**Kick-off: stand-on autonomous carpet vacuum**

Hotels, airports and conference centres can't staff their night carpet cleaning. They want a vacuum that an attendant rides once round a route, and that then repeats the route alone. We expect to sell 300 a year.

**Work**
- Clean a path at least 550 mm wide, picking up both litter and fine dust.
- Hold 8 litres of dust. Exhaust air must pass an H13 filter.
- Run three hours per charge at a mean draw of 1,200 W, from the 38.4 V chargers our customers already own.
- Carry a 130 kg rider at 3.5 km/h or more, and climb 6% door ramps up to 10 m long.

**Buildings**
- No more than 850 mm wide, 1,350 mm long and 1,500 mm high over everything, for 1,000 mm aisles and small lifts.
- No more than 300 kg without the rider.
- Turn round in a 2.4 m corridor.
- Step-on height no more than 200 mm.

**Safety**
- It works among people, chair legs, table edges and open stairs. It must stop before it reaches them and meet IEC 63327.
- If steering power fails, the rider must still be able to steer to a halt.

**Care**
- Cleaning staff empty it and change its brushes without tools.

**Money and making**
- Manufactured cost: EUR 14,000. Tooling for the whole machine: EUR 120,000, which must cover every housing.
- We build cleaning machines around our own sheet-metal and welding shop. Final assembly is four people and one hoist, so heavy units have to go together on a bench first.

---

**What the limits mean in newtons**

I size for a 300 kg machine with a 130 kg rider, 430 kg in all. Carpet drag of 4% takes 430 × 9.81 × 0.04 = 169 N. A 6% ramp raises that to 422 N. The rider stands almost over the rear axle, so I assume that half the machine's weight, 1.47 kN, rests on the front. The first prototype must be weighed to confirm it.

**One wheel that drives and steers**

Two driven rear wheels with a front castor would also turn on the spot. They need two drives and two controllers, and a castor drags the machine off its line on carpet. The cost aim decides for one driven and steered front wheel, with two free wheels behind.

With the front wheel at 90°, the machine turns about the middle of its rear axle. The nose is 1,044 mm from there, so the full circle is 2.09 m.

The bought wheel drive has a 220 × 70 mm tyre, 400 W and a 30.9:1 gearbox:
- The level needs 169 × 0.11 = 19 N m, against 33 N m rated.
- The ramp needs 46 N m, against a peak of 110 N m. That is above the continuous rating, but 10 m takes only about ten seconds.
- The brake gives 4 × 30.9 / 0.11 = 1,120 N, so grip sets the stopping distance.

**Steering by motor and by hand**

The wheel hangs under a sealed slewing ring, with a 150-tooth gear of module 2. Turning the standing tyre takes about 1,470 × 0.8 × 0.03 = 35 N m. The 120 W gearmotor gives 58 N m through a 30-tooth pinion. Welded posts stop the head at 92° each way.

Steering by wire would save the column, but the rider would lose control with the power. Instead a second pinion runs on the motor's pinion, so the head turns the way the hand does. The motor has no brake and can be turned back. A universal joint leads to a column leaning 37° toward the rider. One joint at that angle makes the ratio swing between 0.8 and 1.25 of its mean of 5:1. I accept that, because the encoder reads the head and not the column.

Each ring is located by one round dowel and one diamond pin. Two round pins would leave only hundredths of a millimetre for error in the hole spacing.

**A frame the shop can weld**

The frame is S235: a 10 mm floor plate, 6 mm sides and mast, and a 5 mm platform. The wheels stand outside the side plates, so the platform can lie low over the axle beam. Taken as a simple strip 303 mm deep and 448 mm long, the platform sees 1,300 × 448 / 4 = 146 N m, or 116 MPa against a yield of 235. Its bends and welded edges help further.

Each rear wheel carries about 1.37 kN, 35 mm outside the beam. On the 20 mm C45 stub axle that is 61 MPa, which leaves room for threefold shocks under C45's yield of 305. Fatigue at its shoulder has to be worked out.

**Litter to a tray, dust to a bag**

Suction alone would have to pull paper and crumbs through the hose. Two opposed 120 mm rollers throw them against a deflector instead, which turns them down into a tray, and the bag gets the dust. The rollers are 468 mm long. A side brush on the right widens the path to 234 + 385 = 619 mm.

One 350 W motor drives both rollers. A double-sided toothed belt turns them opposite ways, which saves a second motor. They run at 1,600 × 20 / 22 = 1,455 rpm.

Behind them an acetal shoe rides 2 mm over the floor. Its three slots have 2,530 mm² of area, so a design flow of 40 L/s passes at 16 m/s. The air goes through a 50 mm hose, a 10-litre bag and an H13 cassette to a 550 W fan.

The deck must follow the carpet, so three links guide it, a slotted actuator eye leaves it free to float, and it rests on two gauge wheels. Lifting some 25 kg takes about 280 N of the actuator's 1,000 N.

**Three hours within 300 kg**

Fan, rollers and side brush are rated at 940 W together. Traction takes about 200 W at the wheel and the electronics some 80 W, which is close to the mean in the brief. Three hours at 1,200 W is 3.6 kWh, and the lithium pack holds 38.4 × 105 = 4.03 kWh in 48 kg. A lead-acid set would weigh about 130 kg and take the machine to some 337 kg.

**Seeing legs, table edges and stairs**

A lidar in the bumper's slot sees legs, and reports its protective fields straight to a two-channel safety controller. A second lidar leans forward on the collar, and its scan meets the floor about 0.7 m ahead of the nose. At 1.2 m/s on the level, braked by the front wheel alone with a friction of 0.5 and a tenth of a second to react, the machine needs about 0.54 m. Down a 6% ramp the slope takes 253 N, but braking also presses the front wheel down. Even if machine and rider have their common centre of mass only 0.4 m up, on the 763 mm wheelbase, the grip rises from 735 N to 735 / (1 − 0.5 × 0.4 / 0.763) = 996 N. That leaves 1.73 m/s² and needs 1.2² / 3.46 + 0.12 = 0.54 m. A smoother ramp would take more. Depth cameras look forward and down at both sides.

**Covers within the tooling money**

Injection tools for panels of this size would use up the budget. The hood, bumper, collar, pods and fenders are rotomoulded polyethylene, 4 or 5 mm thick. The lid, side panels and deck covers are vacuum-formed ABS. Both processes use cheap one-off moulds, but they need generous edges and leave scatter. Openings are therefore routed afterwards, and shims fit the bumper to its pads. Steel sleeves take the screw load where the hood, collar and pods are clamped. Most metal parts are laser cut, bent, sawn or turned, so they need almost no tooling.

**Cables that turn and float**

The drive's two cables, 12 and 6 mm, run through a 21 mm tube on the steering axis, where they only twist. The deck's cables hang in slack between the floor plate and the deck. Controllers and fuses sit on one aluminium plate on rubber mounts, behind the mast.

**Assembly and service**

The frame is welded and coated, and gets its wheels. Steering head and deck are built on benches and hung from below. Electronics follow, then bumper and fenders, then the hood with collar and dash lowered over the column. The bag box goes in next. The battery slides in from the left, and the side panels close the machine.

Three thumb screws free the right end of the deck. The tray and both rollers then slide out. A thumb screw holds the side brush too, because a socket screw would need a hexagon key. The shaft's flat drives the brush, and a nylon patch brakes the screw's thread. With the deck raised 40 mm, the screw's head is 52 mm over the floor, where fingers reach it. The bag lies under the lid, behind a clear cover with two thumb screws.

**Check against the brief**

- Repeating a ridden route alone: navigation to be tested.
- Path: met, 619 mm for 550. Pickup: to be tested.
- Dust: room met, the box leaves the 10-litre bag 9 litres for 8; suction when full to be tested.
- H13 exhaust: cassette chosen; leakage to be tested.
- Three hours at 1,200 W: met on the pack's rated capacity, 3.4 h; the real draw and aged cells to be tested. At 80% capacity it is 2.7 h; the buyer must agree to that or the pack must grow. 38.4 V charging: voltage met; the chargers' plug and current (fuse: 40 A) have to be asked.
- Rider: met on platform and axle stress; axle fatigue open.
- Speed: met, 4.3 km/h for 3.5. Ramp: met on torque; grip and motor heat to be tested.
- Width: met, 751 of 850 mm over hub and side brush. Length: met, 1,210 of 1,350 mm. Height: met, 1,364 of 1,500 mm.
- Mass: met, estimated at 255 of 300 kg.
- Turning: met, 2.09 of 2.4 m.
- Step: met, 174 of 200 mm at the rear edge with the mat.
- Stopping before people and chair legs: open until the bumper lidar's safety rating is proven.
- Stopping before stairs and table edges, and with it IEC 63327: missed until safety-rated sensors see both. With them in, the machine still has to be tested to the standard.
- Stopping distance, above all down a smooth ramp: to be tested.
- Steering without power: missed, as the brake's 1,120 N can beat the grip, 996 N with a low centre of mass, and a locked wheel can't steer; the brake must close in stages. Effort to be tested. At the joint's worst angle it takes 35 / 5 / 0.8 = 8.8 N m at the hand wheel, plus gearbox drag.
- Emptying and brush change without tools: met for tray, bag, rollers and side brush. The side brush's screw runs 12 mm over the floor, and deeper pile could drag it loose, so its grip on thick carpet has to be tested.
- Assembly: bench-built as asked; lifts with four people and one hoist to be worked out.
- Manufactured cost and tooling: not costed; parts and labour must be priced against EUR 14,000, 15 housing moulds against EUR 120,000. The single drive, the single roller motor and the cheap moulds serve them.

I accept these weak spots:
- The tray holds only about 0.8 litres.
- The side brush stands 23 mm outside the tyre and will meet door frames first.
These stay open:
- The deck covers' rims have only 0.1 mm of gap, less than vacuum forming scatters; they must be trimmed shorter.
- The column's end play and the heat in the tool board's copper still need checking before release.

The gravest: stairs and table edges are seen through the navigation computer, not directly by the safety controller. Sensors with safety-rated stop outputs must report both straight to it; which ones, and their cost, has to be worked out.

The model that follows has neither these sensors nor the staged brake yet. The machine can't be released until both are in.

design.py (build123d, millimetres) builds the pieces and their assembly, and ends with product, the parts list, where each made piece names the folder of its shop programs. Its other words: bodies: what moves as one, the first standing still; joins: how the copies of a body hold; joints: a tree, each at 0 in the pose drawn; stops: copies that meet at the end of a range; loops: pins that close a linkage; couples: gears, screws, belts and cables; rolls: how it runs on the floor; cables: drawn only; order: each copy with the way it comes from, and how far; show: about six seconds of the product at work; along: threaded on before the wire is fixed; slings: cloth or cord fast to two bodies; carries: the load of its use; yearly: how many are made in a year; spec: the ratings, loads, sizes and flows of such a product; drives: what moves each axis; tools: tool points with their payload. Part 1 of 5:

FILE: design.py
"""Stand-on autonomous carpet vacuum. The front points to -y; the origin is on the floor under the rear axle."""
import functools
import math

from build123d import *


# ---------------------------------------------------------------- covers
ROTO_WALL, SMALL_WALL, FORMED_WALL = 5, 4, 3
RIM_GAP = 0.1                                          # under a trimmed rim
EDGE_R = 9                                             # on rotomoulded edges

# Bumper: half plans (x, y) from the nose back, by height
BUMPER_TOP = 404
BUMPER_PLANS = {
    10: [(0, -1028), (81, -1026), (160, -1014), (224, -985), (262, -928), (283, -835), (299, -725), (312, -605), (318, -480)],
    298: [(0, -1044), (82, -1042), (163, -1030), (229, -999), (269, -938), (290, -839), (306, -725), (319, -605), (325, -480)],
    430: [(0, -966), (69, -963), (135, -951), (193, -921), (239, -871), (269, -801), (289, -708), (301, -600), (307, -480)]}
BUMPER_BAY = {
    0: [(0, -984), (60, -979), (115, -961), (165, -927), (205, -878), (228, -813), (235, -740), (240, -600), (245, -460)],
    230: [(0, -984), (60, -979), (115, -961), (165, -927), (205, -878), (228, -813), (235, -740), (240, -600), (245, -460)],
    440: [(0, -905), (56, -902), (106, -890), (152, -866), (192, -830), (220, -780), (232, -715), (239, -600), (245, -460)]}
BUMPER_SIDE = [(-1100, BUMPER_TOP), (-644, BUMPER_TOP), (-566, 292), (-531, 203), (-640, 42), (-830, 42), (-1100, 92)]
SLOT_Z, SLOT_END = (140, 229), -703

# Hood: half plans by height, and side lines (y, z) of its crown and of its shoulders
HOOD_PLANS = {
    380: [(0, -966), (69, -961), (138, -941), (198, -898), (243, -828), (271, -740), (284, -650), (298, -400), (308, -100), (313, 200)],
    640: [(0, -985), (73, -980), (148, -962), (213, -920), (255, -846), (277, -750), (287, -650), (300, -400), (309, -100), (313, 200)],
    930: [(0, -985), (73, -980), (148, -962), (212, -920), (254, -846), (274, -750), (283, -650), (291, -400), (298, -100), (302, 200)],
    1280: [(0, -975), (68, -970), (138, -952), (196, -912), (232, -842), (248, -750), (254, -650), (259, -400), (264, -100), (267, 200)]}
CROWN_X, SHOULDER_X = 218, 330
CROWN = [(-1040, 560), (-950, 690), (-822, 841), (-690, 956), (-570, 1033), (-415, 1122), (-290, 1195), (250, 1500)]
SHOULDER = [(-990, 490), (-885, 620), (-755, 752), (-625, 852), (-510, 920), (-385, 1020), (-290, 1110), (250, 1450)]
DASH_SLOPE, DASH_KNEE = 26, (-40, 1017)
HOOD_BACK = [(63, 890), (103, 620), (112, 400)]              # ends of the arcs that run on from the dash
HOOD_FOOT, FOOT_KNEE, FOOT_END = 409, -660, (140, 454)
HOOD_TOP, HOOD_HALF = 1150, 309                        # flats on ridge and flanks, on which it lies for trimming
RIDER_BAY = (225, -140, 60)                            # half width, front wall, corner
HANDLE = [(-560, 1137), (-222, 992), (-146, 1024), (-496, 1203)]      # it runs out under the pod, along the mould's pull
HANDLE_FLOOR = 236
COLLAR_SEAT = ((-664, 1000), (-330, 1172))
# Shallow hollows: the plane of the mouth, the floor's outline, the mouth's, the depth, the slope of the sides
CHANNEL = (Plane((0, -690, 970), (1, 0, 0), (0, -0.57, 0.82)), [(-146, -60), (146, -60), (146, 150), (-146, 150)], [(-196, -80), (196, -80), (196, 220), (-196, 220)], 20, 22)
FACET = (Plane((313, 0, 700), (-0.006, 1, 0), (1, 0.006, 0.014)), [(-640, 520), (-38, 184), (2, -60), (4, -150), (-760, 200)],
         [(-610, 580), (40, 204), (84, -60), (74, -228), (-800, 170)], 18, 13)
GRIP = (Plane((0, -986, 600), (1, 0, 0), (0, -1, 0)), [(-62, -16), (62, -16), (77, 100), (-77, 100)], [(-86, -46), (86, -46), (113, 130), (-113, 130)], 16, 29)


def V(p):
    return Vector(*p)


def sunk(rings, wall, first=None, last=None):
    """Rings of points moved into the body by wall, mitred between neighbouring rings. first, last: (normal, distance) of the end faces."""
    moved = []
    for i, ring in enumerate(rings):
        row = []
        for j, p in enumerate(ring):
            a, b = p - ring[max(j - 1, 0)], ring[min(j + 1, len(ring) - 1)] - p
            along = (a * b.length ** 2 + b * a.length ** 2 if a.length and b.length else a + b).normalized()
            n1, w1 = (along.cross(p - rings[i - 1][j]).normalized(), wall) if i else first
            n2, w2 = (along.cross(rings[i + 1][j] - p).normalized(), wall) if i < len(rings) - 1 else last
            c = n1.dot(n2)
            row.append(p - (n1 * wall if c > 0.9999 else (n1 * (w1 - c * w2) + n2 * (w2 - c * w1)) / (1 - c * c)))
        moved.append(row)
    return moved


def both_sides(half):
    return [Vector(-p.X, p.Y, p.Z) for p in half[:0:-1]] + half


def arches(rings, ruled):
    """A loft through smooth arches, each closed by a straight line."""
    steps = [0]
    for a, b in zip(rings[1], rings[1][1:]):
        steps.append(steps[-1] + (b - a).length)
    return Solid.make_loft([Wire([Edge.make_spline(r, parameters=steps), Edge.make_line(r[-1], r[0])]) for r in rings], ruled)


def plan_loft(plans, wall, ruled=False):
    rings = [both_sides([Vector(x, y, z) for x, y in half]) for z, half in plans.items()]
    return arches(sunk(rings, wall, (Vector(0, 0, -1), 0), (Vector(0, 0, 1), 0)), ruled)


def creases(part, least=20, most=180):
    """The edges at which the surface turns by least to most degrees."""
    sides = {}
    for face in part.faces():
        for edge in face.edges():
            sides.setdefault(edge, []).append(face)
    turn = lambda e, f: f[0].normal_at(e @ 0.5).get_angle(f[1].normal_at(e @ 0.5))
    return [e for e, f in sides.items() if len(f) == 2 and least < turn(e, f) < most]


def corners(points, radius=0, grow=0):
    """The corners (point, radius) of a polygon, anticlockwise, grown or shrunk all round."""
    given = list(zip(points, radius if isinstance(radius, (list, tuple)) else [radius] * len(points)))
    if sum(a[0] * b[1] - a[1] * b[0] for a, b in zip(points, points[1:] + points[:1])) < 0:
        given.reverse()
    moved = []
    for k, (p, r) in enumerate(given):
        a, b = (V(p) - V(given[k - 1][0])).normalized(), (V(given[(k + 1) % len(given)][0]) - V(p)).normalized()
        q = V(p) + (a + b).cross(Vector(0, 0, grow / (1 + a.dot(b))))
        moved.append(((q.X, q.Y), max(r + math.copysign(1, a.cross(b).Z) * grow, 0) if r else 0))
    return moved


def outline(points, radius=0, grow=0, plane=Plane.XY):
    """A sketch of a polygon with rounded corners (one radius, or one for each)."""
    moved = corners(points, radius, grow)
    with BuildSketch(plane) as s:
        Polygon(*[p for p, r in moved], align=None)
        for p, r in moved:
            if r:
                fillet(s.vertices().sort_by_distance((*p, 0))[0], r)
    return s.sketch


def prism(face, start, end):
    """The face swept along its normal, from start to end."""
    normal = face.faces()[0].normal_at()
    return Solid.extrude(face.faces()[0].moved(Pos(normal * start)), normal * (end - start))


def first_hit(part, start, way):
    """Where a line from start first meets the part."""
    return min((p for p, normal in part.find_intersection_points(Axis(start, way))), key=lambda p: (p - V(start)).dot(V(way)))


@functools.cache
def bumper_body(wall):
    r = EDGE_R - wall
    with BuildPart() as p:
        add(plan_loft(BUMPER_PLANS, wall, ruled=True))
        fillet([e for e in p.edges() if e.geom_type != GeomType.LINE and abs(e.center().Z - 298) < 20], 20 - wall)
        extrude(outline(BUMPER_SIDE, [0, 16, 80, 30, 50, 400, 0], -wall, Plane.YZ), 400, both=True, mode=Mode.INTERSECT)
        fillet(creases(p.part), 13 - wall)
        add(plan_loft(BUMPER_BAY, -wall), mode=Mode.SUBTRACT)
        fillet(creases(p.part), r)
        slot = [(-1100, SLOT_Z[0]), (SLOT_END, SLOT_Z[0]), (SLOT_END, SLOT_Z[1]), (-1100, SLOT_Z[1])]
        extrude(outline(slot, 6, wall, Plane.YZ), 400, both=True, mode=Mode.SUBTRACT)
        fillet(creases(p.part), r)
    return p.part


@functools.cache
def crown_body(wall=0):
    """All that lies under the hood's crown and shoulders."""
    lines = [(-SHOULDER_X, SHOULDER), (-CROWN_X, CROWN), (CROWN_X, CROWN), (SHOULDER_X, SHOULDER)]
    rings = sunk([[Vector(x, y, z) for y, z in line[::-1]] for x, line in lines], wall, (Vector(-1, 0, 0), 0), (Vector(1, 0, 0), 0))
    steps = [-y for y, z in CROWN[::-1]]
    wires = [Wire([Edge.make_spline(r, parameters=steps), *Wire.make_polygon([r[-1], (r[-1].X, r[-1].Y, 300), (r[0].X, r[0].Y, 300), r[0]], close=False).edges()]) for r in rings]
    with BuildPart() as p:
        add(Solid.make_loft(wires, True))
        fillet([e for e in p.edges() if e.length > 1400 and abs(e.center().X) < SHOULDER_X - 50], 16 - wall)
    return p.part


def dent(plane, floor, mouth, depth, slope, wall):
    """A shallow hollow under a plane, from its floor's outline to its mouth's, for the outside or the inside of a wall."""
    rims, grow = [(floor, -depth), (mouth, 0), (mouth, 30)], wall * math.tan(math.radians(slope / 2))
    return Solid.make_loft([Wire.make_polygon([plane.from_local_coords((*p, h - wall)) for p, r in corners(rim, 0, grow)]) for rim, h in rims], True)


@functools.cache
def plinth_body(wall=0):
    """The raised seat of the collar."""
    (y0, z0), (y1, z1) = COLLAR_SEAT
    top = Plane((0, y0, z0), (1, 0, 0), (0, z0 - z1, y1 - y0))
    with BuildPart() as p:
        with BuildSketch(top.offset(-wall)):
            with Locations((0, 165)):
                RectangleRounded(226 - wall, 330 - wall, 34 - wall / 2)
        extrude(amount=-40, taper=-38)
        fillet([e for e in p.edges() if abs(top.to_local_coords(e.center()).Z + wall) < 0.1], 11 - wall)
    return p.part


@functools.cache
def hood_body(wall):
    less = 0.75 * wall                                  # the wall thickens in tight corners
    slope = Vector(1, 0).rotate(Axis.Z, -DASH_SLOPE)
    line = [Edge.make_line(V(DASH_KNEE) - slope * 540, DASH_KNEE)]
    for end in HOOD_BACK:
        line.append(Edge.make_tangent_arc(line[-1] @ 1, line[-1] % 1, end))
    inward = lambda e, t: e @ t + (e % t).cross(Vector(0, 0, wall))
    with BuildSketch(Plane.YZ) as side:
        with BuildLine():
            for arc in line[1:]:
                ThreePointArc(*[inward(arc, t) for t in (0, 0.5, 1)])
            top, low = inward(line[0], 0), inward(line[-1], 1)
            Polyline(low, (low.X, 380), (-1030, 380), (-1030, top.Y), top, inward(line[0], 1))
        make_face()
        with BuildLine():
            foot = TangentArc((FOOT_KNEE, HOOD_FOOT + wall), (FOOT_END[0], FOOT_END[1] + wall), tangent=(1, 0))
            Polyline(foot @ 1, ((foot @ 1).X, 300), (-1040, 300), (-1040, HOOD_FOOT + wall), foot @ 0)
        make_face(mode=Mode.SUBTRACT)
        fillet(side.vertices().sort_by(Axis.X)[-1], 18 - less)
        with Locations((0, HOOD_TOP - wall)):
            Rectangle(2400, 300, align=(Align.CENTER, Align.MIN), mode=Mode.SUBTRACT)
        fillet(side.vertices().group_by(Axis.Y)[-1].sort_by(Axis.X)[-1], 13 - wall)
    half, front, corner = RIDER_BAY
    with BuildPart() as back:
        extrude(side.sketch, 400, both=True)
        extrude(outline([(-half, front), (half, front), (half, 400), (-half, 400)], corner, wall), 1400, mode=Mode.SUBTRACT)
        fillet([e for e in creases(back.part) if abs(e.center().X) < 300 and e.center().Y > -200], 11 - less)
    with BuildPart() as p:
        add(plan_loft(HOOD_PLANS, wall))
        add(crown_body(wall), mode=Mode.INTERSECT)
        fillet([e for e in creases(p.part) if 500 < e.center().Z < 1270 and e.center().Y < 190 and e.length > 30], 16 - wall)
        add(back.part, mode=Mode.INTERSECT)
        for s in (1, -1):
            split(bisect_by=Plane((s * (HOOD_HALF - wall), 0, 0), z_dir=(-s, 0, 0)))
        fillet(creases(p.part), 13 - less)
        with BuildPart(mode=Mode.PRIVATE) as pocket:
            add(prism(outline(HANDLE, 14, wall, Plane.YZ), HANDLE_FLOOR - wall, 400))
            fillet(pocket.faces().sort_by(Axis.X)[0].edges(), 6 + wall)
            mirror(about=Plane.YZ)
        add(pocket.part, mode=Mode.SUBTRACT)
        fillet(creases(p.part), EDGE_R - 0.9 * wall)
        # shallow features: the channel that runs on from the lid, the facets behind the side panels, the finger recess
        add(dent(*CHANNEL, wall), mode=Mode.SUBTRACT)
        facet = dent(*FACET, wall)
        add([facet, facet.mirror(Plane.YZ)], mode=Mode.SUBTRACT)
        add(dent(*GRIP, wall), mode=Mode.SUBTRACT)
        add(plinth_body(wall))
    return p.part


# Lid: it lies on a slanted seat. Half rails (x, up the slope, above the seat) from the front middle to the hinge line
SEAT = Plane((0, -972, 606), (1, 0, 0), (0, -math.sin(math.radians(42)), math.cos(math.radians(42))))
LID_LENGTH = 458
LID_RAILS = [
    [(0, -10, 0), (75, -4, 0), (146, 19, 0), (207, 70, 0), (251, 162, 0), (272, 290, 0), (281, 440, 0), (284, 580, 0)],
    [(0, -8, 11), (74, -2, 11), (145, 21, 11), (206, 71, 12), (250, 163, 16), (271, 290, 18), (280, 440, 13), (283, 570, 12)],
    [(0, 66, 53), (62, 67, 53), (122, 75, 52), (170, 110, 55), (204, 185, 68), (218, 300, 75), (219, 440, 71), (219, 550, 60)],
    [(0, 142, 76), (52, 143, 76), (98, 150, 76), (132, 172, 77), (156, 222, 79), (170, 315, 78), (172, 440, 71), (172, 520, 63)],
    [(0, 194, 62), (42, 194, 62), (78, 200, 62), (104, 216, 62), (120, 252, 62), (135, 330, 62), (144, 440, 62), (147, 490, 62)]]
LID_BADGE = (96, 106, 312)                             # width, length, middle


@functools.cache
def lid_body(wall):
    rings = [both_sides([V(p) for p in half]) for half in LID_RAILS]
    width, length, middle = LID_BADGE
    floor = LID_RAILS[-1][0][2] - wall
    with BuildPart() as p:
        add(arches(sunk(rings, wall, (Vector(0, 0, -1), 0), (Vector(0, 0, 1), wall)), True))
        with BuildSketch(Plane.XY.offset(floor)):
            with Locations((0, middle)):
                Rectangle(width + wall / 2, length + wall / 2)
        extrude(amount=-3, taper=62, mode=Mode.SUBTRACT)
    return p.part


# Side panel: a crowned face (a sphere) inside an outline (y, z), with a broad bevel in front and a chamfer below
PANEL_BACK, PANEL_X, PANEL_CROWN, PANEL_APEX = 268, 340, 4200, (-175, 520)
PANEL_FOOT, PANEL_DRAFT, PANEL_EDGE = 208, 3, 6
PANEL = [(-527, PANEL_FOOT), (-561, 293), (-646, 414), (-752, 600), (-470, 803), (-178, 962), (-36, 886), (-4, 700), (8, 452), (32, 426), (3, 340), (-96, PANEL_FOOT)]
PANEL_R = [24, 150, 200, 110, 2000, 18, 50, 1200, 12, 20, 300, 24]
PANEL_BEVEL = {
    260: [(-60, 1088), (-226, 1014), (-414, 911), (-654, 742), (-762, 650), (-780, 572), (-760, 490), (-752, 400), (-640, 170)],
    348: [(66, 917), (-87, 853), (-304, 757), (-450, 652), (-476, 610), (-483, 560), (-461, 472), (-436, 400), (-330, 170)]}
PANEL_GROOVE = [(y, 448 + 0.054 * y) for y in (-630, -606, -532, -470, -400, -300, -200, -90, -24, -6)]
PANEL_BADGE = (-234, 643, 222, 110)                    # middle, length, height
RELIEF_YS, RELIEF_Z, RELIEF_D, RELIEF_DEPTH = (-395, -220), PANEL_FOOT - 16, 50, 6      # a slot out of the left sill's edge, where the belt cover rises past it


@functools.cache
def panel_body(wall):
    rings = sunk([[Vector(x, y, z) for y, z in line] for x, line in PANEL_BEVEL.items()], wall, (Vector(-1, 0, 0), 0), (Vector(1, 0, 0), 0))
    steps = [0, 190, 410, 660, 750, 815, 905, 990, 1220]
    wires = [Wire([Edge.make_spline(r, parameters=steps), *Wire.make_polygon([r[-1], (r[0].X, 200, 170), (r[0].X, 200, 900), r[0]], close=False).edges()]) for r in rings]
    centre = Vector(PANEL_X - PANEL_CROWN, *PANEL_APEX)
    with BuildPart() as p:
        extrude(outline(PANEL, PANEL_R, -wall, Plane.YZ.offset(PANEL_BACK)), PANEL_X - PANEL_BACK + 5, taper=PANEL_DRAFT)
        with Locations(centre):
            Sphere(PANEL_CROWN - wall, rotation=(0, 0, 180), mode=Mode.INTERSECT)
        add(Solid.make_loft(wires, True), mode=Mode.INTERSECT)
        split(bisect_by=Plane((331 - wall, -322, 290), z_dir=(-1, 0.025, 0.2)))
        fillet([e for e in creases(p.part, 45) if e.center().X > PANEL_BACK + 1], PANEL_EDGE - wall)
        line = [first_hit(p.part, (400, y, z), (-1, 0, 0)) for y, z in PANEL_GROOVE]
        line = [line[0] + Vector(4, 0, 0), *line[1:-1], line[-1] + Vector(4, 0, 0)]
        vee = [Vector(x - 0.2 * wall, 0, z) for x, z in ((-3.5, 0), (4.7, 12), (12, 12), (12, -12), (4.7, -12))]
        add(Solid.make_loft([Wire.make_polygon([q + v for v in vee]) for q in line], True), mode=Mode.SUBTRACT)
        y, z, length, height = PANEL_BADGE
        middle = first_hit(p.part, (400, y, z), (-1, 0, 0))
        with BuildSketch(Plane(middle, (0, 1, 0), middle - centre).offset(-3.5)):
            Rectangle(length + wall / 2, height + wall / 2)
        extrude(amount=5, taper=-60, mode=Mode.SUBTRACT)
    return p.part


# Fender: outline (y, z) over the rear wheel
FENDER = [(41, 441), (104, 447), (152, 297), (126, 135), (-124, 148), (-106, 200), (-86, 208), (9, 336)]
FENDER_X, FENDER_TOP_X, FENDER_KNEE, ARCH_R = (230, 350), 329, 290, 108
FENDER_BEVEL = [[(329, 60, 441), (342, 30, 336), (330, 10, 336)], [(342, 30, 336), (350, -70, 200), (330, 10, 336)],      # two facets along its front edge
                [(350, -70, 200), (350, -100, 200), (330, -70, 230)]]                                                    # and their run-out
WHEEL_R = 101.5


@functools.cache
def fender_body(wall):
    inner, outer = FENDER_X
    with BuildSketch(Plane.YZ) as side:
        add(outline(FENDER))
        with Locations((0, WHEEL_R)):
            Circle(ARCH_R, mode=Mode.SUBTRACT)
        fillet([v for v in side.vertices() if v.Y < 160], 8)
        fillet([v for v in side.vertices() if v.Y > 190], 12)
        if wall:
            offset(amount=-wall)
    with BuildPart() as p:
        add(prism(side.sketch, inner + wall, 400))
        extrude(outline([(200, 0), (outer, 0), (outer, FENDER_KNEE), (FENDER_TOP_X - 7, 500), (200, 500)], [0, 0, 100, 0, 0], -wall, Plane.XZ), 300, both=True, mode=Mode.INTERSECT)
        fillet(creases(p.part), 7.5 - wall)
        add(facets(FENDER_BEVEL, (400, -100, 400), -wall), mode=Mode.SUBTRACT)
    return p.part


# Collar and pods: flat facets, each through three points, with rounded edges
COLLAR_X, NOSE_Y = 142, -662
POD = [
    [(143, -610, 1061), (143, -609, 1128), (333, -579, 1140)],        # front
    [(143, -609, 1124), (333, -579, 1137), (143, -540, 1178)],        # brow
    [(143, -540, 1176), (340, -520, 1180), (340, -462, 1211)],        # crown
    [(143, -455, 1208), (340, -455, 1214), (340, -408, 1174)],        # back
    [(143, -410, 1176), (340, -410, 1176), (340, -378, 1112)],        # lower back
    [(352, -500, 1103), (352, -404, 1103), (255, -546, 1024)],        # under the tip
    [(352, -480, 1085), (255, -546, 1020), (275, -400, 1072)],        # under the back
    [(143, -610, 1052), (333, -580, 1070), (200, -564, 1016)],        # chin
    [(352, -400, 1103), (352, -500, 1103), (346, -470, 1198)],        # tip
    [(328, -579, 1140), (330, -580, 1080), (352, -524, 1130)]]        # corner
POD_FRONT = Plane((247, -593.4, 1077), (130, 20.5, 14), (20.5, -130, 0))
SCOOP = (POD_FRONT, [(-69, -8.5), (69, -8.5), (69, 8.5), (-69, 8.5)], [(-78, -17), (76, -17), (76, 14), (-78, 14)], 3, 20)      # round the lamp
POD_BAND = [(-596, 1076), (-606, 1102), (-606, 1125), (-547, 1171), (-464, 1216), (-412, 1171), (-420, 1140)]       # a raised band over the root
BAND_STEPS = {147: -5, 157: 2.5, 172: 2.5, 188: -5}                                                                  # its height, along x


def facets(planes, middle, inset):
    """The convex body round middle that lies inset inside the planes."""
    with BuildPart() as p:
        with Locations(middle):
            Box(900, 900, 900)
        for a, b, c in planes:
            n = (V(b) - V(a)).cross(V(c) - V(a)).normalized()
            n = n if n.dot(V(middle) - V(a)) > 0 else -n
            split(bisect_by=Plane(V(a) + n * inset, z_dir=n))
    return p.part


@functools.cache
def pod_body(wall):
    root = [(COLLAR_X + 0.1, 0, 0), (COLLAR_X + 0.1, 1, 0), (COLLAR_X + 0.1, 0, 1)]
    with BuildPart() as p:
        add(facets(POD + [root, [(0, 0, 980), (1, 0, 980), (0, 1, 980)]], (250, -500, 1130), 12))
        offset(amount=12 - wall)
        add(crown_body(-wall - 0.5), mode=Mode.SUBTRACT)
        fillet(creases(p.part), 7.5 - wall)
        add(dent(*SCOOP, wall), mode=Mode.SUBTRACT)
        loft([outline(POD_BAND, 14, rise - 1.08 * wall, Plane.YZ.offset(x)) for x, rise in BAND_STEPS.items()], ruled=True)
    return p.part


COLLAR = [
    [(0, NOSE_Y, 0), (1, NOSE_Y, 0), (0, NOSE_Y, 1)],                 # nose
    [(0, NOSE_Y, 1166), (1, NOSE_Y, 1166), (0, -570, 1197)],          # brow
    [(0, -570, 1197), (1, -570, 1197), (0, -400, 1224)],              # top
    [(0, -396, 1221), (1, -396, 1221), (0, -316, 1161)],              # square to the column
    [(0, *COLLAR_SEAT[0]), (1, *COLLAR_SEAT[0]), (0, *COLLAR_SEAT[1])]]
COLLAR_SIDE = [
    [(COLLAR_X, 0, 0), (COLLAR_X, 1, 0), (COLLAR_X, 0, 1)],
    [(104, NOSE_Y, 0), (104, NOSE_Y, 1), (COLLAR_X, -606, 0)],
    [(104, NOSE_Y, 1156), (COLLAR_X, -600, 1150), (105, -560, 1198)],
    [(106, NOSE_Y, 1034), (COLLAR_X, -606, 1062), (100, -650, 1006)]]
TURRET_SLOPE = ((NOSE_Y, 1165), (-588, 1249))
TURRET = [
    [(0, *TURRET_SLOPE[0]), (1, *TURRET_SLOPE[0]), (0, *TURRET_SLOPE[1])],
    [(0, 0, 1250), (1, 0, 1250), (0, 1, 1250)],
    [(0, -568, 1250), (1, -568, 1250), (0, -526, 1205)],
    [(0, 0, 1150), (1, 0, 1150), (0, 1, 1150)]]
TURRET_SIDE = [[(62, -577, 1250), (76, -538, 1205), (68, -630, 1180)]]


def paired(planes):
    return planes + [[(-x, y, z) for x, y, z in plane] for plane in planes]


@functools.cache
def collar_body(wall):
    with BuildPart() as turret:
        add(facets(TURRET + paired(TURRET_SIDE) + [[(0, -655, 0), (1, -655, 0), (0, -655, 1)]], (0, -580, 1200), 7.5))
        offset(amount=7.5 - wall)
    with BuildPart() as p:
        add(facets(COLLAR + paired(COLLAR_SIDE), (0, -540, 1140), 11))
        offset(amount=11 - wall)
        add(turret.part)
    return p.part


# ---------------------------------------------------------------- features and standard parts
UP, DOWN, LEFT, RIGHT, REAR, FRONT = (0, 0, 1), (0, 0, -1), (1, 0, 0), (-1, 0, 0), (0, 1, 0), (0, -1, 0)
FOOT, HEAD = (Align.CENTER, Align.CENTER, Align.MIN), (Align.CENTER, Align.CENTER, Align.MAX)
CLEAR = {3: 3.4, 4: 4.5, 5: 5.5, 6: 6.6, 8: 9, 10: 11}
ALONG_X = Rot(0, 90, 0)
SIDES = (1, -1)


def spots(points, way, on=Plane.XY):
    """Places for fasteners, with z pointing out of the work."""
    return [on.location * Plane(p, z_dir=way).location for p in points]


def down(places, depth):
    return [place * Pos(0, 0, -depth) for place in places]


def ring_of(radius, count, start=0, about=(0, 0)):
    return [(about[0] + radius * math.cos(a), about[1] + radius * math.sin(a)) for a in (math.radians(start + 360 * k / count) for k in range(count))]


def mirrored(half):
    """A whole outline from its half on +x."""
    return half + [(-x, y) for x, y in half[::-1] if x]


def box_of(x0, x1, y0, y1):
    return [(x0, y0), (x1, y0), (x1, y1), (x0, y1)]


def holes(places, d, depth, above=0):
    with Locations(*down(places, depth)):
        Cylinder(d / 2, depth + above, align=FOOT, mode=Mode.SUBTRACT)


def countersinks(places, d):
    with Locations(*places):
        Cone(d / 2, 1.12 * d, 0.62 * d, align=HEAD, mode=Mode.SUBTRACT)


def blind_holes(places, d, depth):
    """Drilled holes; the drill's point goes on past depth."""
    for place in places:
        add(place * turned([(0, 0), (d, 0), (d, -depth), (0, -depth - 0.3 * d)]), mode=Mode.SUBTRACT)


def block(x0, x1, y0, y1, z0, z1, mode=Mode.ADD):
    with Locations((x0, y0, z0)):
        Box(x1 - x0, y1 - y0, z1 - z0, align=Align.MIN, mode=mode)


def rod(d, z0, z1, at=Location(), mode=Mode.ADD):
    with Locations(at * Pos(0, 0, z0)):
        Cylinder(d / 2, z1 - z0, align=FOOT, mode=mode)


def turned(profile):
    """A body of revolution about z, from its (diameter, z) corners."""
    with BuildPart() as p:
        revolve(outline([(d / 2, z) for d, z in profile], plane=Plane.XZ), Axis.Z)
    return p.part


def tube(outside, inside, length, start=0):
    return turned([(inside, start), (outside, start), (outside, start + length), (inside, start + length)])


def folded(line, t, r, plane):
    """The edge of a bent sheet: it lies left of the line, with the inside radius r."""
    ways = [(V(b) - V(a)).normalized() for a, b in zip(line, line[1:])]
    far, near_r, far_r = [], [], []
    for p, a, b in zip(line, ways[:1] + ways, ways + ways[-1:]):
        q, turn = V(p) - (a + b).cross(Vector(0, 0, t / (1 + a.dot(b)))), a.cross(b).Z
        far.append((q.X, q.Y))
        near_r.append(0 if abs(turn) < 1e-6 else r + t * (turn > 0))
        far_r.append(0 if abs(turn) < 1e-6 else r + t * (turn < 0))
    return outline(list(line) + far[::-1], near_r + far_r[::-1], plane=plane)


def hexagon(flats, z0, z1, mode=Mode.ADD):
    add(Solid.extrude(Face(Wire.make_polygon([(x, y, z0) for x, y in ring_of(flats / math.sqrt(3), 6)])), (0, 0, z1 - z0)), mode=mode)


@functools.cache
def make_screw(kind, d, length):
    cap, button, key = {3: (5.5, 5.7, 2), 4: (7, 7.6, 2.5), 5: (8.5, 9.5, 3), 6: (10, 10.5, 4), 8: (13, 14, 5), 10: (16, 17.5, 6)}[d]
    head = {"ISO4762": [(d, 0), (cap, 0), (cap, 0.9 * d), (0.9 * cap, d), (0, d)],
            "ISO7380": [(d, 0), (button, 0), (button, 0.1 * d), (0.85 * button, 0.3 * d), (0.5 * button, 0.55 * d), (0, 0.55 * d)],
            "ISO10642": [(d, -0.62 * d), (2.24 * d, 0), (0, 0)],
            "ISO4026": [(d, 0), (0, 0)]}[kind]
    with BuildPart() as p:
        add(turned([(0, -length), (0.8 * d, -length), (d, 0.1 * d - length), *head]))
        hexagon({"ISO4762": {3: 2.5, 4: 3, 5: 4, 6: 5, 8: 6}.get(d), "ISO4026": d / 2}.get(kind, key), head[-1][1] - 0.4 * d, 10, Mode.SUBTRACT)
    return p.part


def make_lock_nut(d, flats, height):
    with BuildPart() as p:
        hexagon(flats, 0, 0.74 * height)
        rod(0.9 * flats, 0, height)
        rod(d, 0, height, mode=Mode.SUBTRACT)
    return p.part


def make_dowel(d, length):
    return turned([(0, 0), (0.8 * d, 0), (d, 0.1 * d), (d, length - 0.1 * d), (0.8 * d, length), (0, length)])


BEARINGS = {"6004": (20, 27, 42, 12), "6201": (12, 18.4, 32, 10)}      # bore, inner ring, outside, width
RIVET_NUT, SMALL_RIVET_NUT = (9, 17, 12), (6, 12, 9)   # M6 and M4: shank, length, countersunk head
NUT_FOLD = 2                                           # the thread begins so far behind the wall
WALL_SLEEVE, SLEEVE_FLANGE = 10, 1.5                   # screws clamp steel sleeves, not the polyethylene
CLINCH_HOLE, PIN_LENGTH, THUMB_LENGTH, LONG_THUMB_LENGTH, SHORT_THUMB_LENGTH = 4.2, 28, 16, 25, 12
CLIP_TAB, WIDE_CLIP, NARROW_CLIP = 2, 28, 6


def make_bearing(name, ring):
    bore, middle, outside, width = BEARINGS[name]
    return tube(middle, bore, width) if ring == "inner" else tube(outside, middle + 0.1, width)


def make_rivet_nut(wall, size=6):
    """As set: the wall lies between its countersunk head and the bulge into which its shank has folded."""
    (d, length, head), back = {6: RIVET_NUT, 4: SMALL_RIVET_NUT}[size], -wall - 0.1
    return turned([(size + 1, 0), (head, 0), (d, (d - head) / 2), (d, back), (d + 3, back - 0.1), (d + 3, back - 1.4), (d, back - 1.6), (d, -length), (size, -length),
                   (size, -wall - NUT_FOLD), (size + 1, -wall - NUT_FOLD)])


def make_wall_sleeve(wall):
    return turned([(6.4, -wall), (WALL_SLEEVE, -wall), (WALL_SLEEVE, 0), (16, 0), (16, SLEEVE_FLANGE), (6.4, SLEEVE_FLANGE)])


def make_pillar(size, flats, length):
    """A hexagon spacer, tapped at both ends."""
    with BuildPart() as p:
        hexagon(flats, 0, length)
        holes([Pos(0, 0, length), Rot(180, 0, 0)], size, 14)
    return p.part


def clip_eye(d):
    return Pos(d / 2 + 9, 0, d / 2 + CLIP_TAB) * Rot(90, 0, 0)


def make_clip(d):
    """A cushioned P-clip; its screw stands at the origin, and the cables run along y."""
    with BuildPart() as p:
        block(-6, clip_eye(d).position.X, -6, 6, 0, CLIP_TAB)
        rod(d + 2 * CLIP_TAB - 0.2, -6, 6, clip_eye(d))
        rod(d, -6, 6, clip_eye(d), Mode.SUBTRACT)
        rod(CLEAR[5], 0, CLIP_TAB, mode=Mode.SUBTRACT)
    return p.part


def make_clinch_nut():
    return turned([(3, -0.9), (CLINCH_HOLE, -0.9), (CLINCH_HOLE, 0), (6.3, 0), (6.3, 1.5), (3, 1.5)])


def make_spring_pin():
    """As fitted: it has closed to the size of its hole."""
    return turned([(3, 0), (4.4, 0), (5, 1), (5, PIN_LENGTH - 1), (4.4, PIN_LENGTH), (3, PIN_LENGTH)])


def make_thumb_screw(length, d=6):
    with BuildPart() as p:
        add(turned([(0, -length), (d, -length), (d, 0), (22, 0), (24, 1), (24, 7), (22, 8), (0, 8)]))
        holes(spots([(x, y, 8) for x, y in ring_of(12.5, 12)], UP), 3, 8)
    return p.part


def make_panel_nut():
    with BuildPart() as p:
        hexagon(26, 0, 4)
        rod(22, 0, 4, mode=Mode.SUBTRACT)
    return p.part


# ---------------------------------------------------------------- frame
SIDE_X, SIDE_T = 224, 6
SIDE_OUT = SIDE_X + SIDE_T
FLOOR_Z, FLOOR_T = 300, 10
FLOOR_TOP = FLOOR_Z + FLOOR_T
BULKHEAD_Y, PLATFORM_Z, PLATFORM_TILT, PLATFORM_END, PLATFORM_T = -150, 150, 4, 158, 5
MAST_Y, MAST_T, MAST_TOP, MAST_FLANGE = -443, 6, 945, 42
RIB_WIDTH, STAY_FOOT, SIDE_TOP, PAD_Z = 40, 770, 345, 38
MAST_WINDOW_X, MAST_WINDOW, MAST_WINDOW_Z = 127.5, box_of(-47.5, 47.5, -40, 40), 600
RIM_T = HOOD_FOOT - BUMPER_TOP
SIDE_PLATE = [(-610, 282), (-660, 220), (-690, PAD_Z), (-770, PAD_Z), (-720, 130), (-705, 282), (-690, 320), (-690, BUMPER_TOP), (-640, BUMPER_TOP), (-560, SIDE_TOP), (-198, SIDE_TOP), (-195, 540), (-155, 540), (-150, 423), (92, 444),
              (143, 297), (PLATFORM_END + 4, 180), (PLATFORM_END + 4, 115), (120, 72), (-110, 72), (BULKHEAD_Y - 4, 125), (BULKHEAD_Y - 4, 282)]
MAGNET, STRIKER_T = (25, 8), 3
POST_REACH = PANEL_X - FORMED_WALL - STRIKER_T - MAGNET[1] - SIDE_OUT - 0.1
RIM_POSTS = [(s * 120, -866) for s in SIDES]
AXLE_D, AXLE_HALF, CHEEK_T = 32, 302, 5
STUB_D, STUB_SEAT, STUB_DEPTH, WHEEL_X, WHEEL_WIDTH = 20, 19.96, 45, 312, 50       # the seat is bonded with retaining compound
WHEEL_BEARINGS = (316, 346)
PLATFORM = Plane((0, BULKHEAD_Y + PLATFORM_T, PLATFORM_Z), LEFT, Vector(UP).rotate(Axis.X, PLATFORM_TILT))

# steering head
STEER_Y, MODULE, GEAR_TEETH, PINION_TEETH, BACKLASH = -763, 2, 150, 30, 0.25
CENTRES = MODULE * (GEAR_TEETH + PINION_TEETH) / 2
GEAR_Z, GEAR_T, PINION_Z, PINION_HUB, PINION_FACE, SHAFT_D = 260, 12, 242, 16, 18, 16
GEAR_TOP = GEAR_Z + GEAR_T
COLUMN_REACH = CENTRES + 6                             # the column's pinion runs on the motor's, so the wheel turns the way the hand does
COLUMN_AT = (0, STEER_Y + COLUMN_REACH)
STEER_MOTOR_ANGLE = math.degrees(math.asin((CENTRES ** 2 + COLUMN_REACH ** 2 - (MODULE * PINION_TEETH) ** 2) / (2 * CENTRES * COLUMN_REACH)))
STEER_MOTOR_AT = ring_of(CENTRES, 1, STEER_MOTOR_ANGLE, (0, STEER_Y))[0]
STOP_R, STOP_PIN_D, STOP_PIN_SEAT, STOP_POST = 125, 16, 15.98, (20, 22)
STOP_POSTS = spots([(*ring_of(STOP_R, 1, 90 + s * 79.5, (0, STEER_Y))[0], FLOOR_Z) for s in SIDES], DOWN)       # 2 degrees past each end of the range
PAN = mirrored([(70, -926), (182, -848), (182, -680), (98, -552), (30, -534)])
PAN_Z, PAN_TOP, PAN_HOLES = 252, FLOOR_Z - 1, [((0, STEER_Y), 262), (COLUMN_AT, 38), (STEER_MOTOR_AT, 38)]
TYRE_R, TYRE_WIDTH, MOTOR_Z, GUARD_Z, GUARD_PLATE_T = 110, 70, 142, 20, 5
GUARD_PLATE_Z, GUIDE_SEAT, DOWEL, DOWEL_SEAT = GUARD_Z + FORMED_WALL, 25.03, (8, 20), 7.98
DIAMOND_HEAD, DIAMOND_SHANK, DIAMOND_SEAT, DIAMOND_LAND, DIAMOND_ANGLE = (7.9, 11.5), (6, 9), 5.98, 1.6, 30      # its head is shut in the ring's blind hole

# column
WHEEL_TILT = 37
COLUMN = Plane((0, -330, 1258), LEFT, Vector(UP).rotate(Axis.X, -WHEEL_TILT))       # origin: the middle of the hand wheel's rim
JACKET, JACKET_D, JACKET_TUBE_BORE, JACKET_BORE, JACKET_SEAT, BUSH_FLANGE = (-347, -68), 30, 22, 24, 21, 3
LOWER_JACKET = (279.3, 66)
HEX_FLATS, HEX_TOP, SLEEVE_Z, SLEEVE_LENGTH, COLUMN_TUBE_TOP = 18, 560, 500, 50, 870
UPPER_SHAFT, UPPER_D, BUSH_LENGTH, BUSH_PLAY, PIN_INSET = (-378, -36), 20, 18, 0.2, 14
THIN_TUBE, COLUMN_TUBE, GUIDE_LENGTH = (25, 21), (28, 21), 76

# deck and lift
DECK_X, DECK_T, DECK_Y, DECK_TOP, DECK_SHEET = 238, 4, (-478, -164), 130, 3
DECK_OUT = DECK_X + DECK_T
ROLLER_R, ROLLER_YS = 60, (-400, -278)
BRUSH_MOTOR_AT, TENSION_TRAVEL, BELT_X, BELT_WIDTH, BELT_T = (-320, 174), 6, 246.5, 15, 3
ROLLER_TEETH, MOTOR_TEETH, IDLER_TEETH, MOTOR_PULLEY_BORE = 22, 20, 18, 9.97
ROLLER_PULLEY_D, MOTOR_PULLEY_D, IDLER_D = (round(5 * teeth / math.pi - 1.14, 1) for teeth in (ROLLER_TEETH, MOTOR_TEETH, IDLER_TEETH))      # HTD 5M
PULLEY_FACES, PULLEY_FLANGE, PULLEY_HUB = (-1.2, BELT_WIDTH + 1.2), 1, (24, 27)
IDLER_YS, IDLER_Z = (-238, -318), 56                   # they wrap the belt over the rear roller's pulley
BLOCK_SCREW_R, MOTOR_SCREW_R, SIDE_SCREW_R = 22.5, 24, 19
COVER_X, COVER_POSTS = 290, [(-444, 68), (IDLER_YS[0], IDLER_Z)]
TRAY_Y, TRAY_Z, TRAY_SIZE = -198, 34, (36, 56)
DECK_FOOT, DOOR_TOP, DOOR_YS, DOOR_LUG, DOOR_SCREW_Z = 24, 158, (-455, -262, TRAY_Y), (12, 20, 24), 143
LIP_Z, LIP_HEIGHT, LIP_T, STRIP_HEIGHT, STRIP_T, LIP_SCREW_Z = 4, 38, 3, 16, 2, 32
LIP, LIP_HALF = Plane((0, DECK_Y[0], LIP_SCREW_Z), LEFT, FRONT), 160       # what the side brush sweeps comes in past its end
# The fan draws through the slots of the shoe, 2 mm over the floor, and up between deflector and rear wall: 40 L/s make 16 m/s in the slots
SHOE_Z, SHOE_TOP, SHOE_T, SHOE_SCREW_Z, SHOE_SLOT, SHOE_BRIDGE, SHOE_SLOT_Y = 2, 42, 8, 33, (142, 6), 8, -171.5
DEFLECTOR_Y, DEFLECTOR_T, DEFLECTOR_KNEE, DEFLECTOR_END, BLEED_D = -178, 2, 92, -226, 12
GAUGE_X, GAUGE_Y, GAUGE_D, GAUGE_WIDTH, GAUGE_TREAD = 120, -512, 50, 20, 18
SHORT_LUG, LONG_LUG, LUG_T, LINK_RUN = 30, 85, 8, 182
PIVOT_WIDTH, PIVOT_PLAY = 10, 0.2                      # bushes and eyes; a bush stands proud of its link on both sides
LINK_RISE = FLOOR_Z - LONG_LUG - DECK_TOP - SHORT_LUG
LOWER_LINK_X, LOWER_LINK_Y, UPPER_LINK_X, UPPER_LINK_Y = 80, -340, 4, -295
ACTUATOR_X = -38
ACTUATOR_FOOT, ACTUATOR_HEAD = (-452, DECK_TOP + LONG_LUG), (MAST_Y - LONG_LUG, 480)
# The deck hangs in a slotted eye. At work the rod is out at its end switch, and the deck rests on its gauge wheels, free to sink 15 mm and rise 24
LIFT_UP, LIFT_DOWN, FLOAT = 36, 14, 36                  # stroke from where the eye takes the deck's weight; the slot
HOSE_X, HOSE_D, HOSE_Y, HOSE_Z, SPIGOT_LENGTH, SPIGOT_RISE = -125, 50, (-222, -490), 217, 90, 30
SPIGOT = Plane((HOSE_X, HOSE_Y[0], DECK_TOP), LEFT, Vector(FRONT).rotate(Axis.X, -SPIGOT_RISE))
SIDE_BRUSH_AT, SIDE_BRUSH_TOP = (-290, -548), 88        # its tufts reach 23 mm past the rear tyre

# battery and electronics
BATTERY, BATTERY_Y, PLUG_AT, PLUG_SIZE, TRAY_T, TIE_X = (396, 226, 264), -318, (150, 70), (46, 24, 44), 3, 204      # it slides out over the left side plate
BATTERY_TOP, PLUG_PITCH = SIDE_TOP + TRAY_T + BATTERY[2], 22
MOUNT_HEIGHT, BOARD_PLATE_T = 15, 6
RACK = Plane((0, MAST_Y + MAST_T + MOUNT_HEIGHT + BOARD_PLATE_T, 790), RIGHT, REAR)  # the face of the electronics plate
UNITS = {"Navigation computer": (100, 48, 160, 122, 55), "Traction controller": (110, -68, 120, 90, 45), "Steering drive": (-5, -68, 56, 90, 30),
         "Converter": (-28, 60, 40, 70, 25), "Contactor": (-80, -72, 44, 50, 60), "Fuse holder": (-145, -68, 30, 76, 30), "Fuse box": (-80, -21, 60, 36, 22),
         "Minus bar": (-110, -126, 110, 20, 12), "Precharge resistor": (0, -126, 50, 20, 16), "Safety controller": (75, 124, 150, 24, 45), "Brake chopper": (-100, 124, 100, 24, 20)}    # middle, length, width, height
FUSE_PITCH, FUSE_ROW = 14, 12
STUDS = {"Converter": [(-10, 25), (10, 25), (-10, -25), (10, -25)],                            # 36 V plus and minus, 12 V plus and minus
         "Contactor": [(0, 15), (0, -15), (-15, 7), (-15, -7), (15, 7), (15, -7)],             # in, out, the coil, the mirror contact
         "Fuse holder": [(0, -28), (0, 28)], "Minus bar": [(18 * k - 45, 0) for k in range(6)], "Precharge resistor": [(16, 0), (-16, 0)], "Brake chopper": [(30, 0), (-30, 0)]}
BOARD_AT, BOARD_SIZE, BOARD_T, BOARD_STAND = (-128, 55), (124, 100), 1.6, 8
PLUGS = {"supply": (-44, -36), "fan": (-14, -40), "brush": (17, -40), "lift": (42, -40), "side brush": (53, -28), "bus": (-40, 40), "lamps": (22, 40), "stop": (42, 40)}

# fasteners: each list places the screws and their holes
SLEW_SCREWS = spots([(*p, FLOOR_TOP) for p in ring_of(88, 6, 0, (0, STEER_Y))], UP)
GEAR_SCREWS = spots([(*p, GEAR_TOP + 15) for p in ring_of(60, 6, 0, (0, STEER_Y))], UP)
DRIVE_SCREWS = spots([(x, STEER_Y + s * 38, GEAR_TOP) for x in (58, 98) for s in SIDES], UP)
SLEW_DOWEL, SLEW_DIAMOND = (spots([(0, STEER_Y + s * 88, FLOOR_TOP)], UP) for s in SIDES)      # a dowel at the rear locates each ring, and a diamond pin at the front clocks it
GEAR_DOWEL, GEAR_DIAMOND = (spots([(0, STEER_Y + s * 60, GEAR_TOP)], UP) for s in SIDES)
GUARD_SCREWS = spots([(x, STEER_Y + s * 28, GUARD_PLATE_Z) for x in (56, 88) for s in SIDES], DOWN)
DISH_SCREWS = spots([(*p, GUARD_Z) for p in ring_of(188, 6, 0, (0, STEER_Y))], DOWN)
PAN_SCREWS = spots([(s * x, y, PAN_Z) for x, y in ((160, -790), (130, -640)) for s in SIDES], DOWN)
PILLAR_SCREWS = [place * Rot(180, 0, 0) for place in down(PAN_SCREWS, FLOOR_TOP - PAN_Z)]
STEER_MOTOR_SCREWS = spots([(STEER_MOTOR_AT[0] + a * 31, STEER_MOTOR_AT[1] + b * 31, FLOOR_TOP + 8) for a in SIDES for b in SIDES], UP)
TETHER_T = 0.5
ENCODER_SCREWS = spots([(s * 42, STEER_Y, FLOOR_TOP + TETHER_T) for s in SIDES], UP)
LIDAR_BRACKET_SCREWS = spots([(s * 20, -872, FLOOR_TOP + 3) for s in SIDES], UP)
BUMPER_SCREWS = spots([(s * x, y, HOOD_FOOT) for x, y in ((45, -948), (253, -705)) for s in SIDES], UP)
HOOD_SCREWS = spots([(s * x, y, HOOD_FOOT + ROTO_WALL) for x, y in ((80, -893), (218, -745)) for s in SIDES], UP)
BAY_SCREWS = spots([(s * 110, RIDER_BAY[1], 470) for s in SIDES], REAR)
FENDER_HOLES = [(70, 400), (108, 280), (0, 262)]
FENDER_SCREWS = {s: spots([(s * SIDE_X, *p) for p in FENDER_HOLES], (-s, 0, 0)) for s in SIDES}
TIE_RODS = spots([(s * TIE_X, BATTERY_Y, BATTERY_TOP + 5) for s in SIDES], UP)
RACK_SCREWS = spots([(a * 186, b * 126, 0) for a in SIDES for b in SIDES], UP, RACK)
UNIT_SCREWS = {name: spots([(x + s * (length / 2 + 6), y, 4) for s in SIDES], UP, RACK) for name, (x, y, length, width, height) in UNITS.items()}
BOARD_HOLES = [(a * (BOARD_SIZE[0] / 2 - 5), b * (BOARD_SIZE[1] / 2 - 5)) for a in SIDES for b in SIDES]
BOARD_SPACERS = spots([(BOARD_AT[0] + x, BOARD_AT[1] + y, 0) for x, y in BOARD_HOLES], UP, RACK)
CARRIER_T = 5
CARRIER_SCREWS = {s: spots([(s * (SIDE_X + CARRIER_T), MAST_Y - 24, z) for z in (660, 745)], (s, 0, 0)) for s in SIDES}
BLOCK_SCREWS = {s: spots([(s * DECK_OUT, *p) for y in ROLLER_YS for p in ring_of(BLOCK_SCREW_R, 3, 90, (y, ROLLER_R))], (s, 0, 0)) for s in SIDES}
BRUSH_MOTOR_SCREWS = spots([(DECK_OUT, *p) for p in ring_of(MOTOR_SCREW_R, 4, 45, BRUSH_MOTOR_AT)], LEFT)
POST_SCREWS = {s: spots([(s * DECK_X, *p) for p in COVER_POSTS], (-s, 0, 0)) for s in SIDES}
IDLER_SCREW = spots([(DECK_X, IDLER_YS[1], IDLER_Z)], RIGHT)
COVER_SCREWS = {s: spots([(s * COVER_X, *p) for p in COVER_POSTS], (s, 0, 0)) for s in SIDES}
DOOR_SCREWS = spots([(-DECK_OUT - 2 * (y == TRAY_Y), y, DOOR_SCREW_Z) for y in DOOR_YS], RIGHT)             # the last one holds the tray too
LIP_HOLES = [((LIP_HALF - 15) * (2 * k / 3 - 1), 0) for k in range(4)]
LIP_SCREWS = spots([(*p, LIP_T + STRIP_T) for p in LIP_HOLES], UP, LIP)
SHOE_SCREWS = spots([(s * x, DECK_Y[1] + SHOE_T, SHOE_SCREW_Z) for x in (65, 195) for s in SIDES], REAR)
GAUGE_SCREWS = [Plane((s * GAUGE_X, GAUGE_Y, GAUGE_D / 2), DOWN, (s, 0, 0)).location for s in SIDES]
GAUGE_WHEELS = down(GAUGE_SCREWS, -(GAUGE_WIDTH + PIVOT_PLAY) / 2)
SIDE_MOTOR_SCREWS = spots([(*p, SIDE_BRUSH_TOP + 4) for p in ring_of(SIDE_SCREW_R, 3, 60, SIDE_BRUSH_AT)], UP)
GROMMET, GROMMET_D = Plane((0, BULKHEAD_Y, 195), LEFT, FRONT).location, 16
FLOOR_GROMMET_AT, FLOOR_GROMMET_D = (150, -490), 40
PEDAL_AT, PRESENCE_AT, CHARGE_AT = (-110, 100), (110, 130), (0, 370)
PEDAL_SCREWS = spots([(PEDAL_AT[0] + s * 48, PEDAL_AT[1], 4) for s in SIDES], UP, PLATFORM)
CHARGE_SCREWS = spots([(CHARGE_AT[0] + s * 34, BULKHEAD_Y + PLATFORM_T + 4, CHARGE_AT[1]) for s in SIDES], REAR)
STRAP_T, STRAP_SCREW = 3, Plane((-150, PLATFORM_END, 145), RIGHT, REAR).location
BONDS = {"mast": Plane((170, MAST_Y + MAST_T, 680), RIGHT, REAR).location, "rack": RACK.location * Pos(-188, -40), "deck": Pos(170, -455, DECK_TOP), "floor": Pos(190, -520, FLOOR_TOP)}
# Cable clips, by the piece that they are screwed to
RIB_CLIPS = [Pos(x, MAST_Y + MAST_T + RIB_WIDTH / 2, MAST_TOP) for x in (85, -125)]
MAST_CLIP = Plane((127, MAST_Y, 480), LEFT, FRONT).location
GEAR_CLIP = Plane((23, STEER_Y + 66, GEAR_Z), RIGHT, DOWN).location

DECK_CLIPS = [Plane((x, DECK_Y[0], 100), UP, FRONT).location for x in (60, -70)]
FLOOR_CLIPS = [Pos(x, -700, FLOOR_TOP) for x in (103, -187)]
WIDE_CLIPS, NARROW_CLIPS = RIB_CLIPS + [MAST_CLIP, GEAR_CLIP], DECK_CLIPS + FLOOR_CLIPS
SILL_YS, SILL_WIDTH, SILL_T = (-490, -135), 30, 5
SILL = Plane((PANEL_BACK, 0, PANEL_FOOT), REAR, Vector(DOWN).rotate(Axis.Y, -PANEL_DRAFT))      # the side panel's underside
SILL_SCREW = Pos(0, 20, 0)


def make_side_plate():
    with BuildPart() as p:
        extrude(outline(SIDE_PLATE, [40, 60, 0, 0, 80, 40, 40, 0, 0, 60, 5, 10, 10, 8, 12, 60, 20, 20, 20, 20, 20, 8], plane=Plane.YZ), SIDE_T)
        holes(spots([(SIDE_T, 0, WHEEL_R)], LEFT), AXLE_D + 0.4, SIDE_T)
        holes(spots([(SIDE_T, *q) for q in FENDER_HOLES], LEFT), CLEAR[6], SIDE_T)
    return p.part


def make_floor_plate():
    with BuildPart() as p:
        with BuildSketch(Plane.XY.offset(FLOOR_Z)):
            add(outline(mirrored([(SIDE_X, BULKHEAD_Y), (SIDE_X, -735), PAN[1], PAN[0]]), [0, 30, 30, 30, 30, 30, 30, 0]))      # its nose closes the gear guard
            with Locations((ACTUATOR_X - 12, -478)):
                RectangleRounded(60, 66, 14, mode=Mode.SUBTRACT)
            for at, d in (((0, STEER_Y), 30), (COLUMN_AT, JACKET_D + 0.4), (STEER_MOTOR_AT, 40.4), ((HOSE_X, HOSE_Y[1] + 2), 72), (FLOOR_GROMMET_AT, FLOOR_GROMMET_D)):
                with Locations(at):
                    Circle(d / 2, mode=Mode.SUBTRACT)
        extrude(amount=FLOOR_T)
        holes(SLEW_SCREWS, CLEAR[8], FLOOR_T)
        holes(SLEW_DOWEL, DOWEL_SEAT, FLOOR_T)
        holes(SLEW_DIAMOND, DIAMOND_SEAT, FLOOR_T)
        holes(PILLAR_SCREWS, CLEAR[6], FLOOR_T)
        holes(STEER_MOTOR_SCREWS + LIDAR_BRACKET_SCREWS, 6, 20)
        holes(FLOOR_CLIPS + [BONDS["floor"]], 5, FLOOR_T)
        holes(ENCODER_SCREWS, 4, 20)
        holes(TIE_RODS, 8, 320)
    return p.part


def make_rim_plate():
    outer, inner = [(0, -963), (112, -951), (196, -896), (246, -815), (268, -720), (268, -664), (205, -640)], [(205, -700), (182, -800), (112, -850), (0, -858)]
    with BuildPart() as p:
        with BuildSketch(Plane.XY.offset(BUMPER_TOP)):
            add(outline(outer + inner + [(-x, y) for x, y in (outer[1:] + inner[:-1])[::-1]], [200, 150, 150, 150, 100, 6, 6, 100, 100, 100, 100, 100, 100, 100, 6, 6, 100, 150, 150, 150]))
        extrude(amount=RIM_T)
        holes(BUMPER_SCREWS, CLEAR[6], RIM_T)
        countersinks(BUMPER_SCREWS, 6)
        holes(HOOD_SCREWS, 6, 10)
    return p.part


def make_rim_post():
    with BuildPart() as p:
        rod(16, 0, BUMPER_TOP - FLOOR_TOP)
    return p.part


def make_panel_post():
    with BuildPart() as p:
        rod(20, 0, POST_REACH)
    return p.part


def make_platform():
    rise = (PLATFORM_END - PLATFORM.origin.Y) * math.tan(math.radians(PLATFORM_TILT))
    line = [(PLATFORM_END, 125), (PLATFORM_END, PLATFORM_Z + rise), (PLATFORM.origin.Y, PLATFORM_Z), (PLATFORM.origin.Y, 490)]
    with BuildPart() as p:
        extrude(folded(line, PLATFORM_T, 5, Plane.YZ), SIDE_X, both=True)
        extrude(outline(mirrored([(150, 490), (150, 418), (SIDE_X, 418), (SIDE_X, 100)]), [12, 6, 0, 0, 0, 0, 6, 12], plane=Plane.XZ), 200, both=True, mode=Mode.INTERSECT)
        holes(BAY_SCREWS, 6, 10)
        holes([STRAP_SCREW], 6, PLATFORM_T)
        holes(PEDAL_SCREWS + CHARGE_SCREWS, 5, 9)
        holes(spots([(CHARGE_AT[0], BULKHEAD_Y, CHARGE_AT[1])], FRONT), 30, PLATFORM_T)
        holes([GROMMET], GROMMET_D, PLATFORM_T)
    return p.part


def make_static_strap():
    with BuildPart() as p:
        extrude(outline(box_of(-12.5, 12.5, 0.2 - STRAP_SCREW.position.Z, 12), 4), STRAP_T)
        rod(CLEAR[6], 0, STRAP_T, mode=Mode.SUBTRACT)
    return p.part


def make_grommet(d, t):
    bore, lip = d - 5, d + 4
    return turned([(bore, 2), (d, 2), (lip, 0), (d + 0.4, 0), (d + 0.4, -t), (lip + 2, -t), (lip + 2, -t - 2), (bore, -t - 2)])


def make_edge_trim():
    with BuildPart() as p:
        for grow, low, high in ((1.2, 0, 2), (0.2, -MAST_T, 0), (4, -MAST_T - 2, -MAST_T)):
            add(prism(outline(MAST_WINDOW, 20, grow), low, high))
        extrude(outline(MAST_WINDOW, 20, -2.5), 10, both=True, mode=Mode.SUBTRACT)
    return p.part


EDGE_TRIMS = [Plane((s * MAST_WINDOW_X, MAST_Y, MAST_WINDOW_Z), LEFT, FRONT).location for s in SIDES]


def make_mast():
    back, tip = MAST_Y + MAST_T, MAST_Y - MAST_FLANGE
    with BuildPart() as p:
        extrude(folded([(SIDE_X, tip), (SIDE_X, back), (-SIDE_X, back), (-SIDE_X, tip)], MAST_T, MAST_T, Plane.XY.offset(FLOOR_TOP)), MAST_TOP - FLOOR_TOP)
        for place in EDGE_TRIMS:
            add(place * prism(outline(MAST_WINDOW, 20), -MAST_T, 0), mode=Mode.SUBTRACT)
        holes(RACK_SCREWS, 6, BOARD_PLATE_T + MOUNT_HEIGHT + MAST_T)
        holes(CARRIER_SCREWS[1] + CARRIER_SCREWS[-1], 6, CARRIER_T + MAST_T)
        holes([MAST_CLIP, BONDS["mast"]], 5, MAST_T)
    return p.part
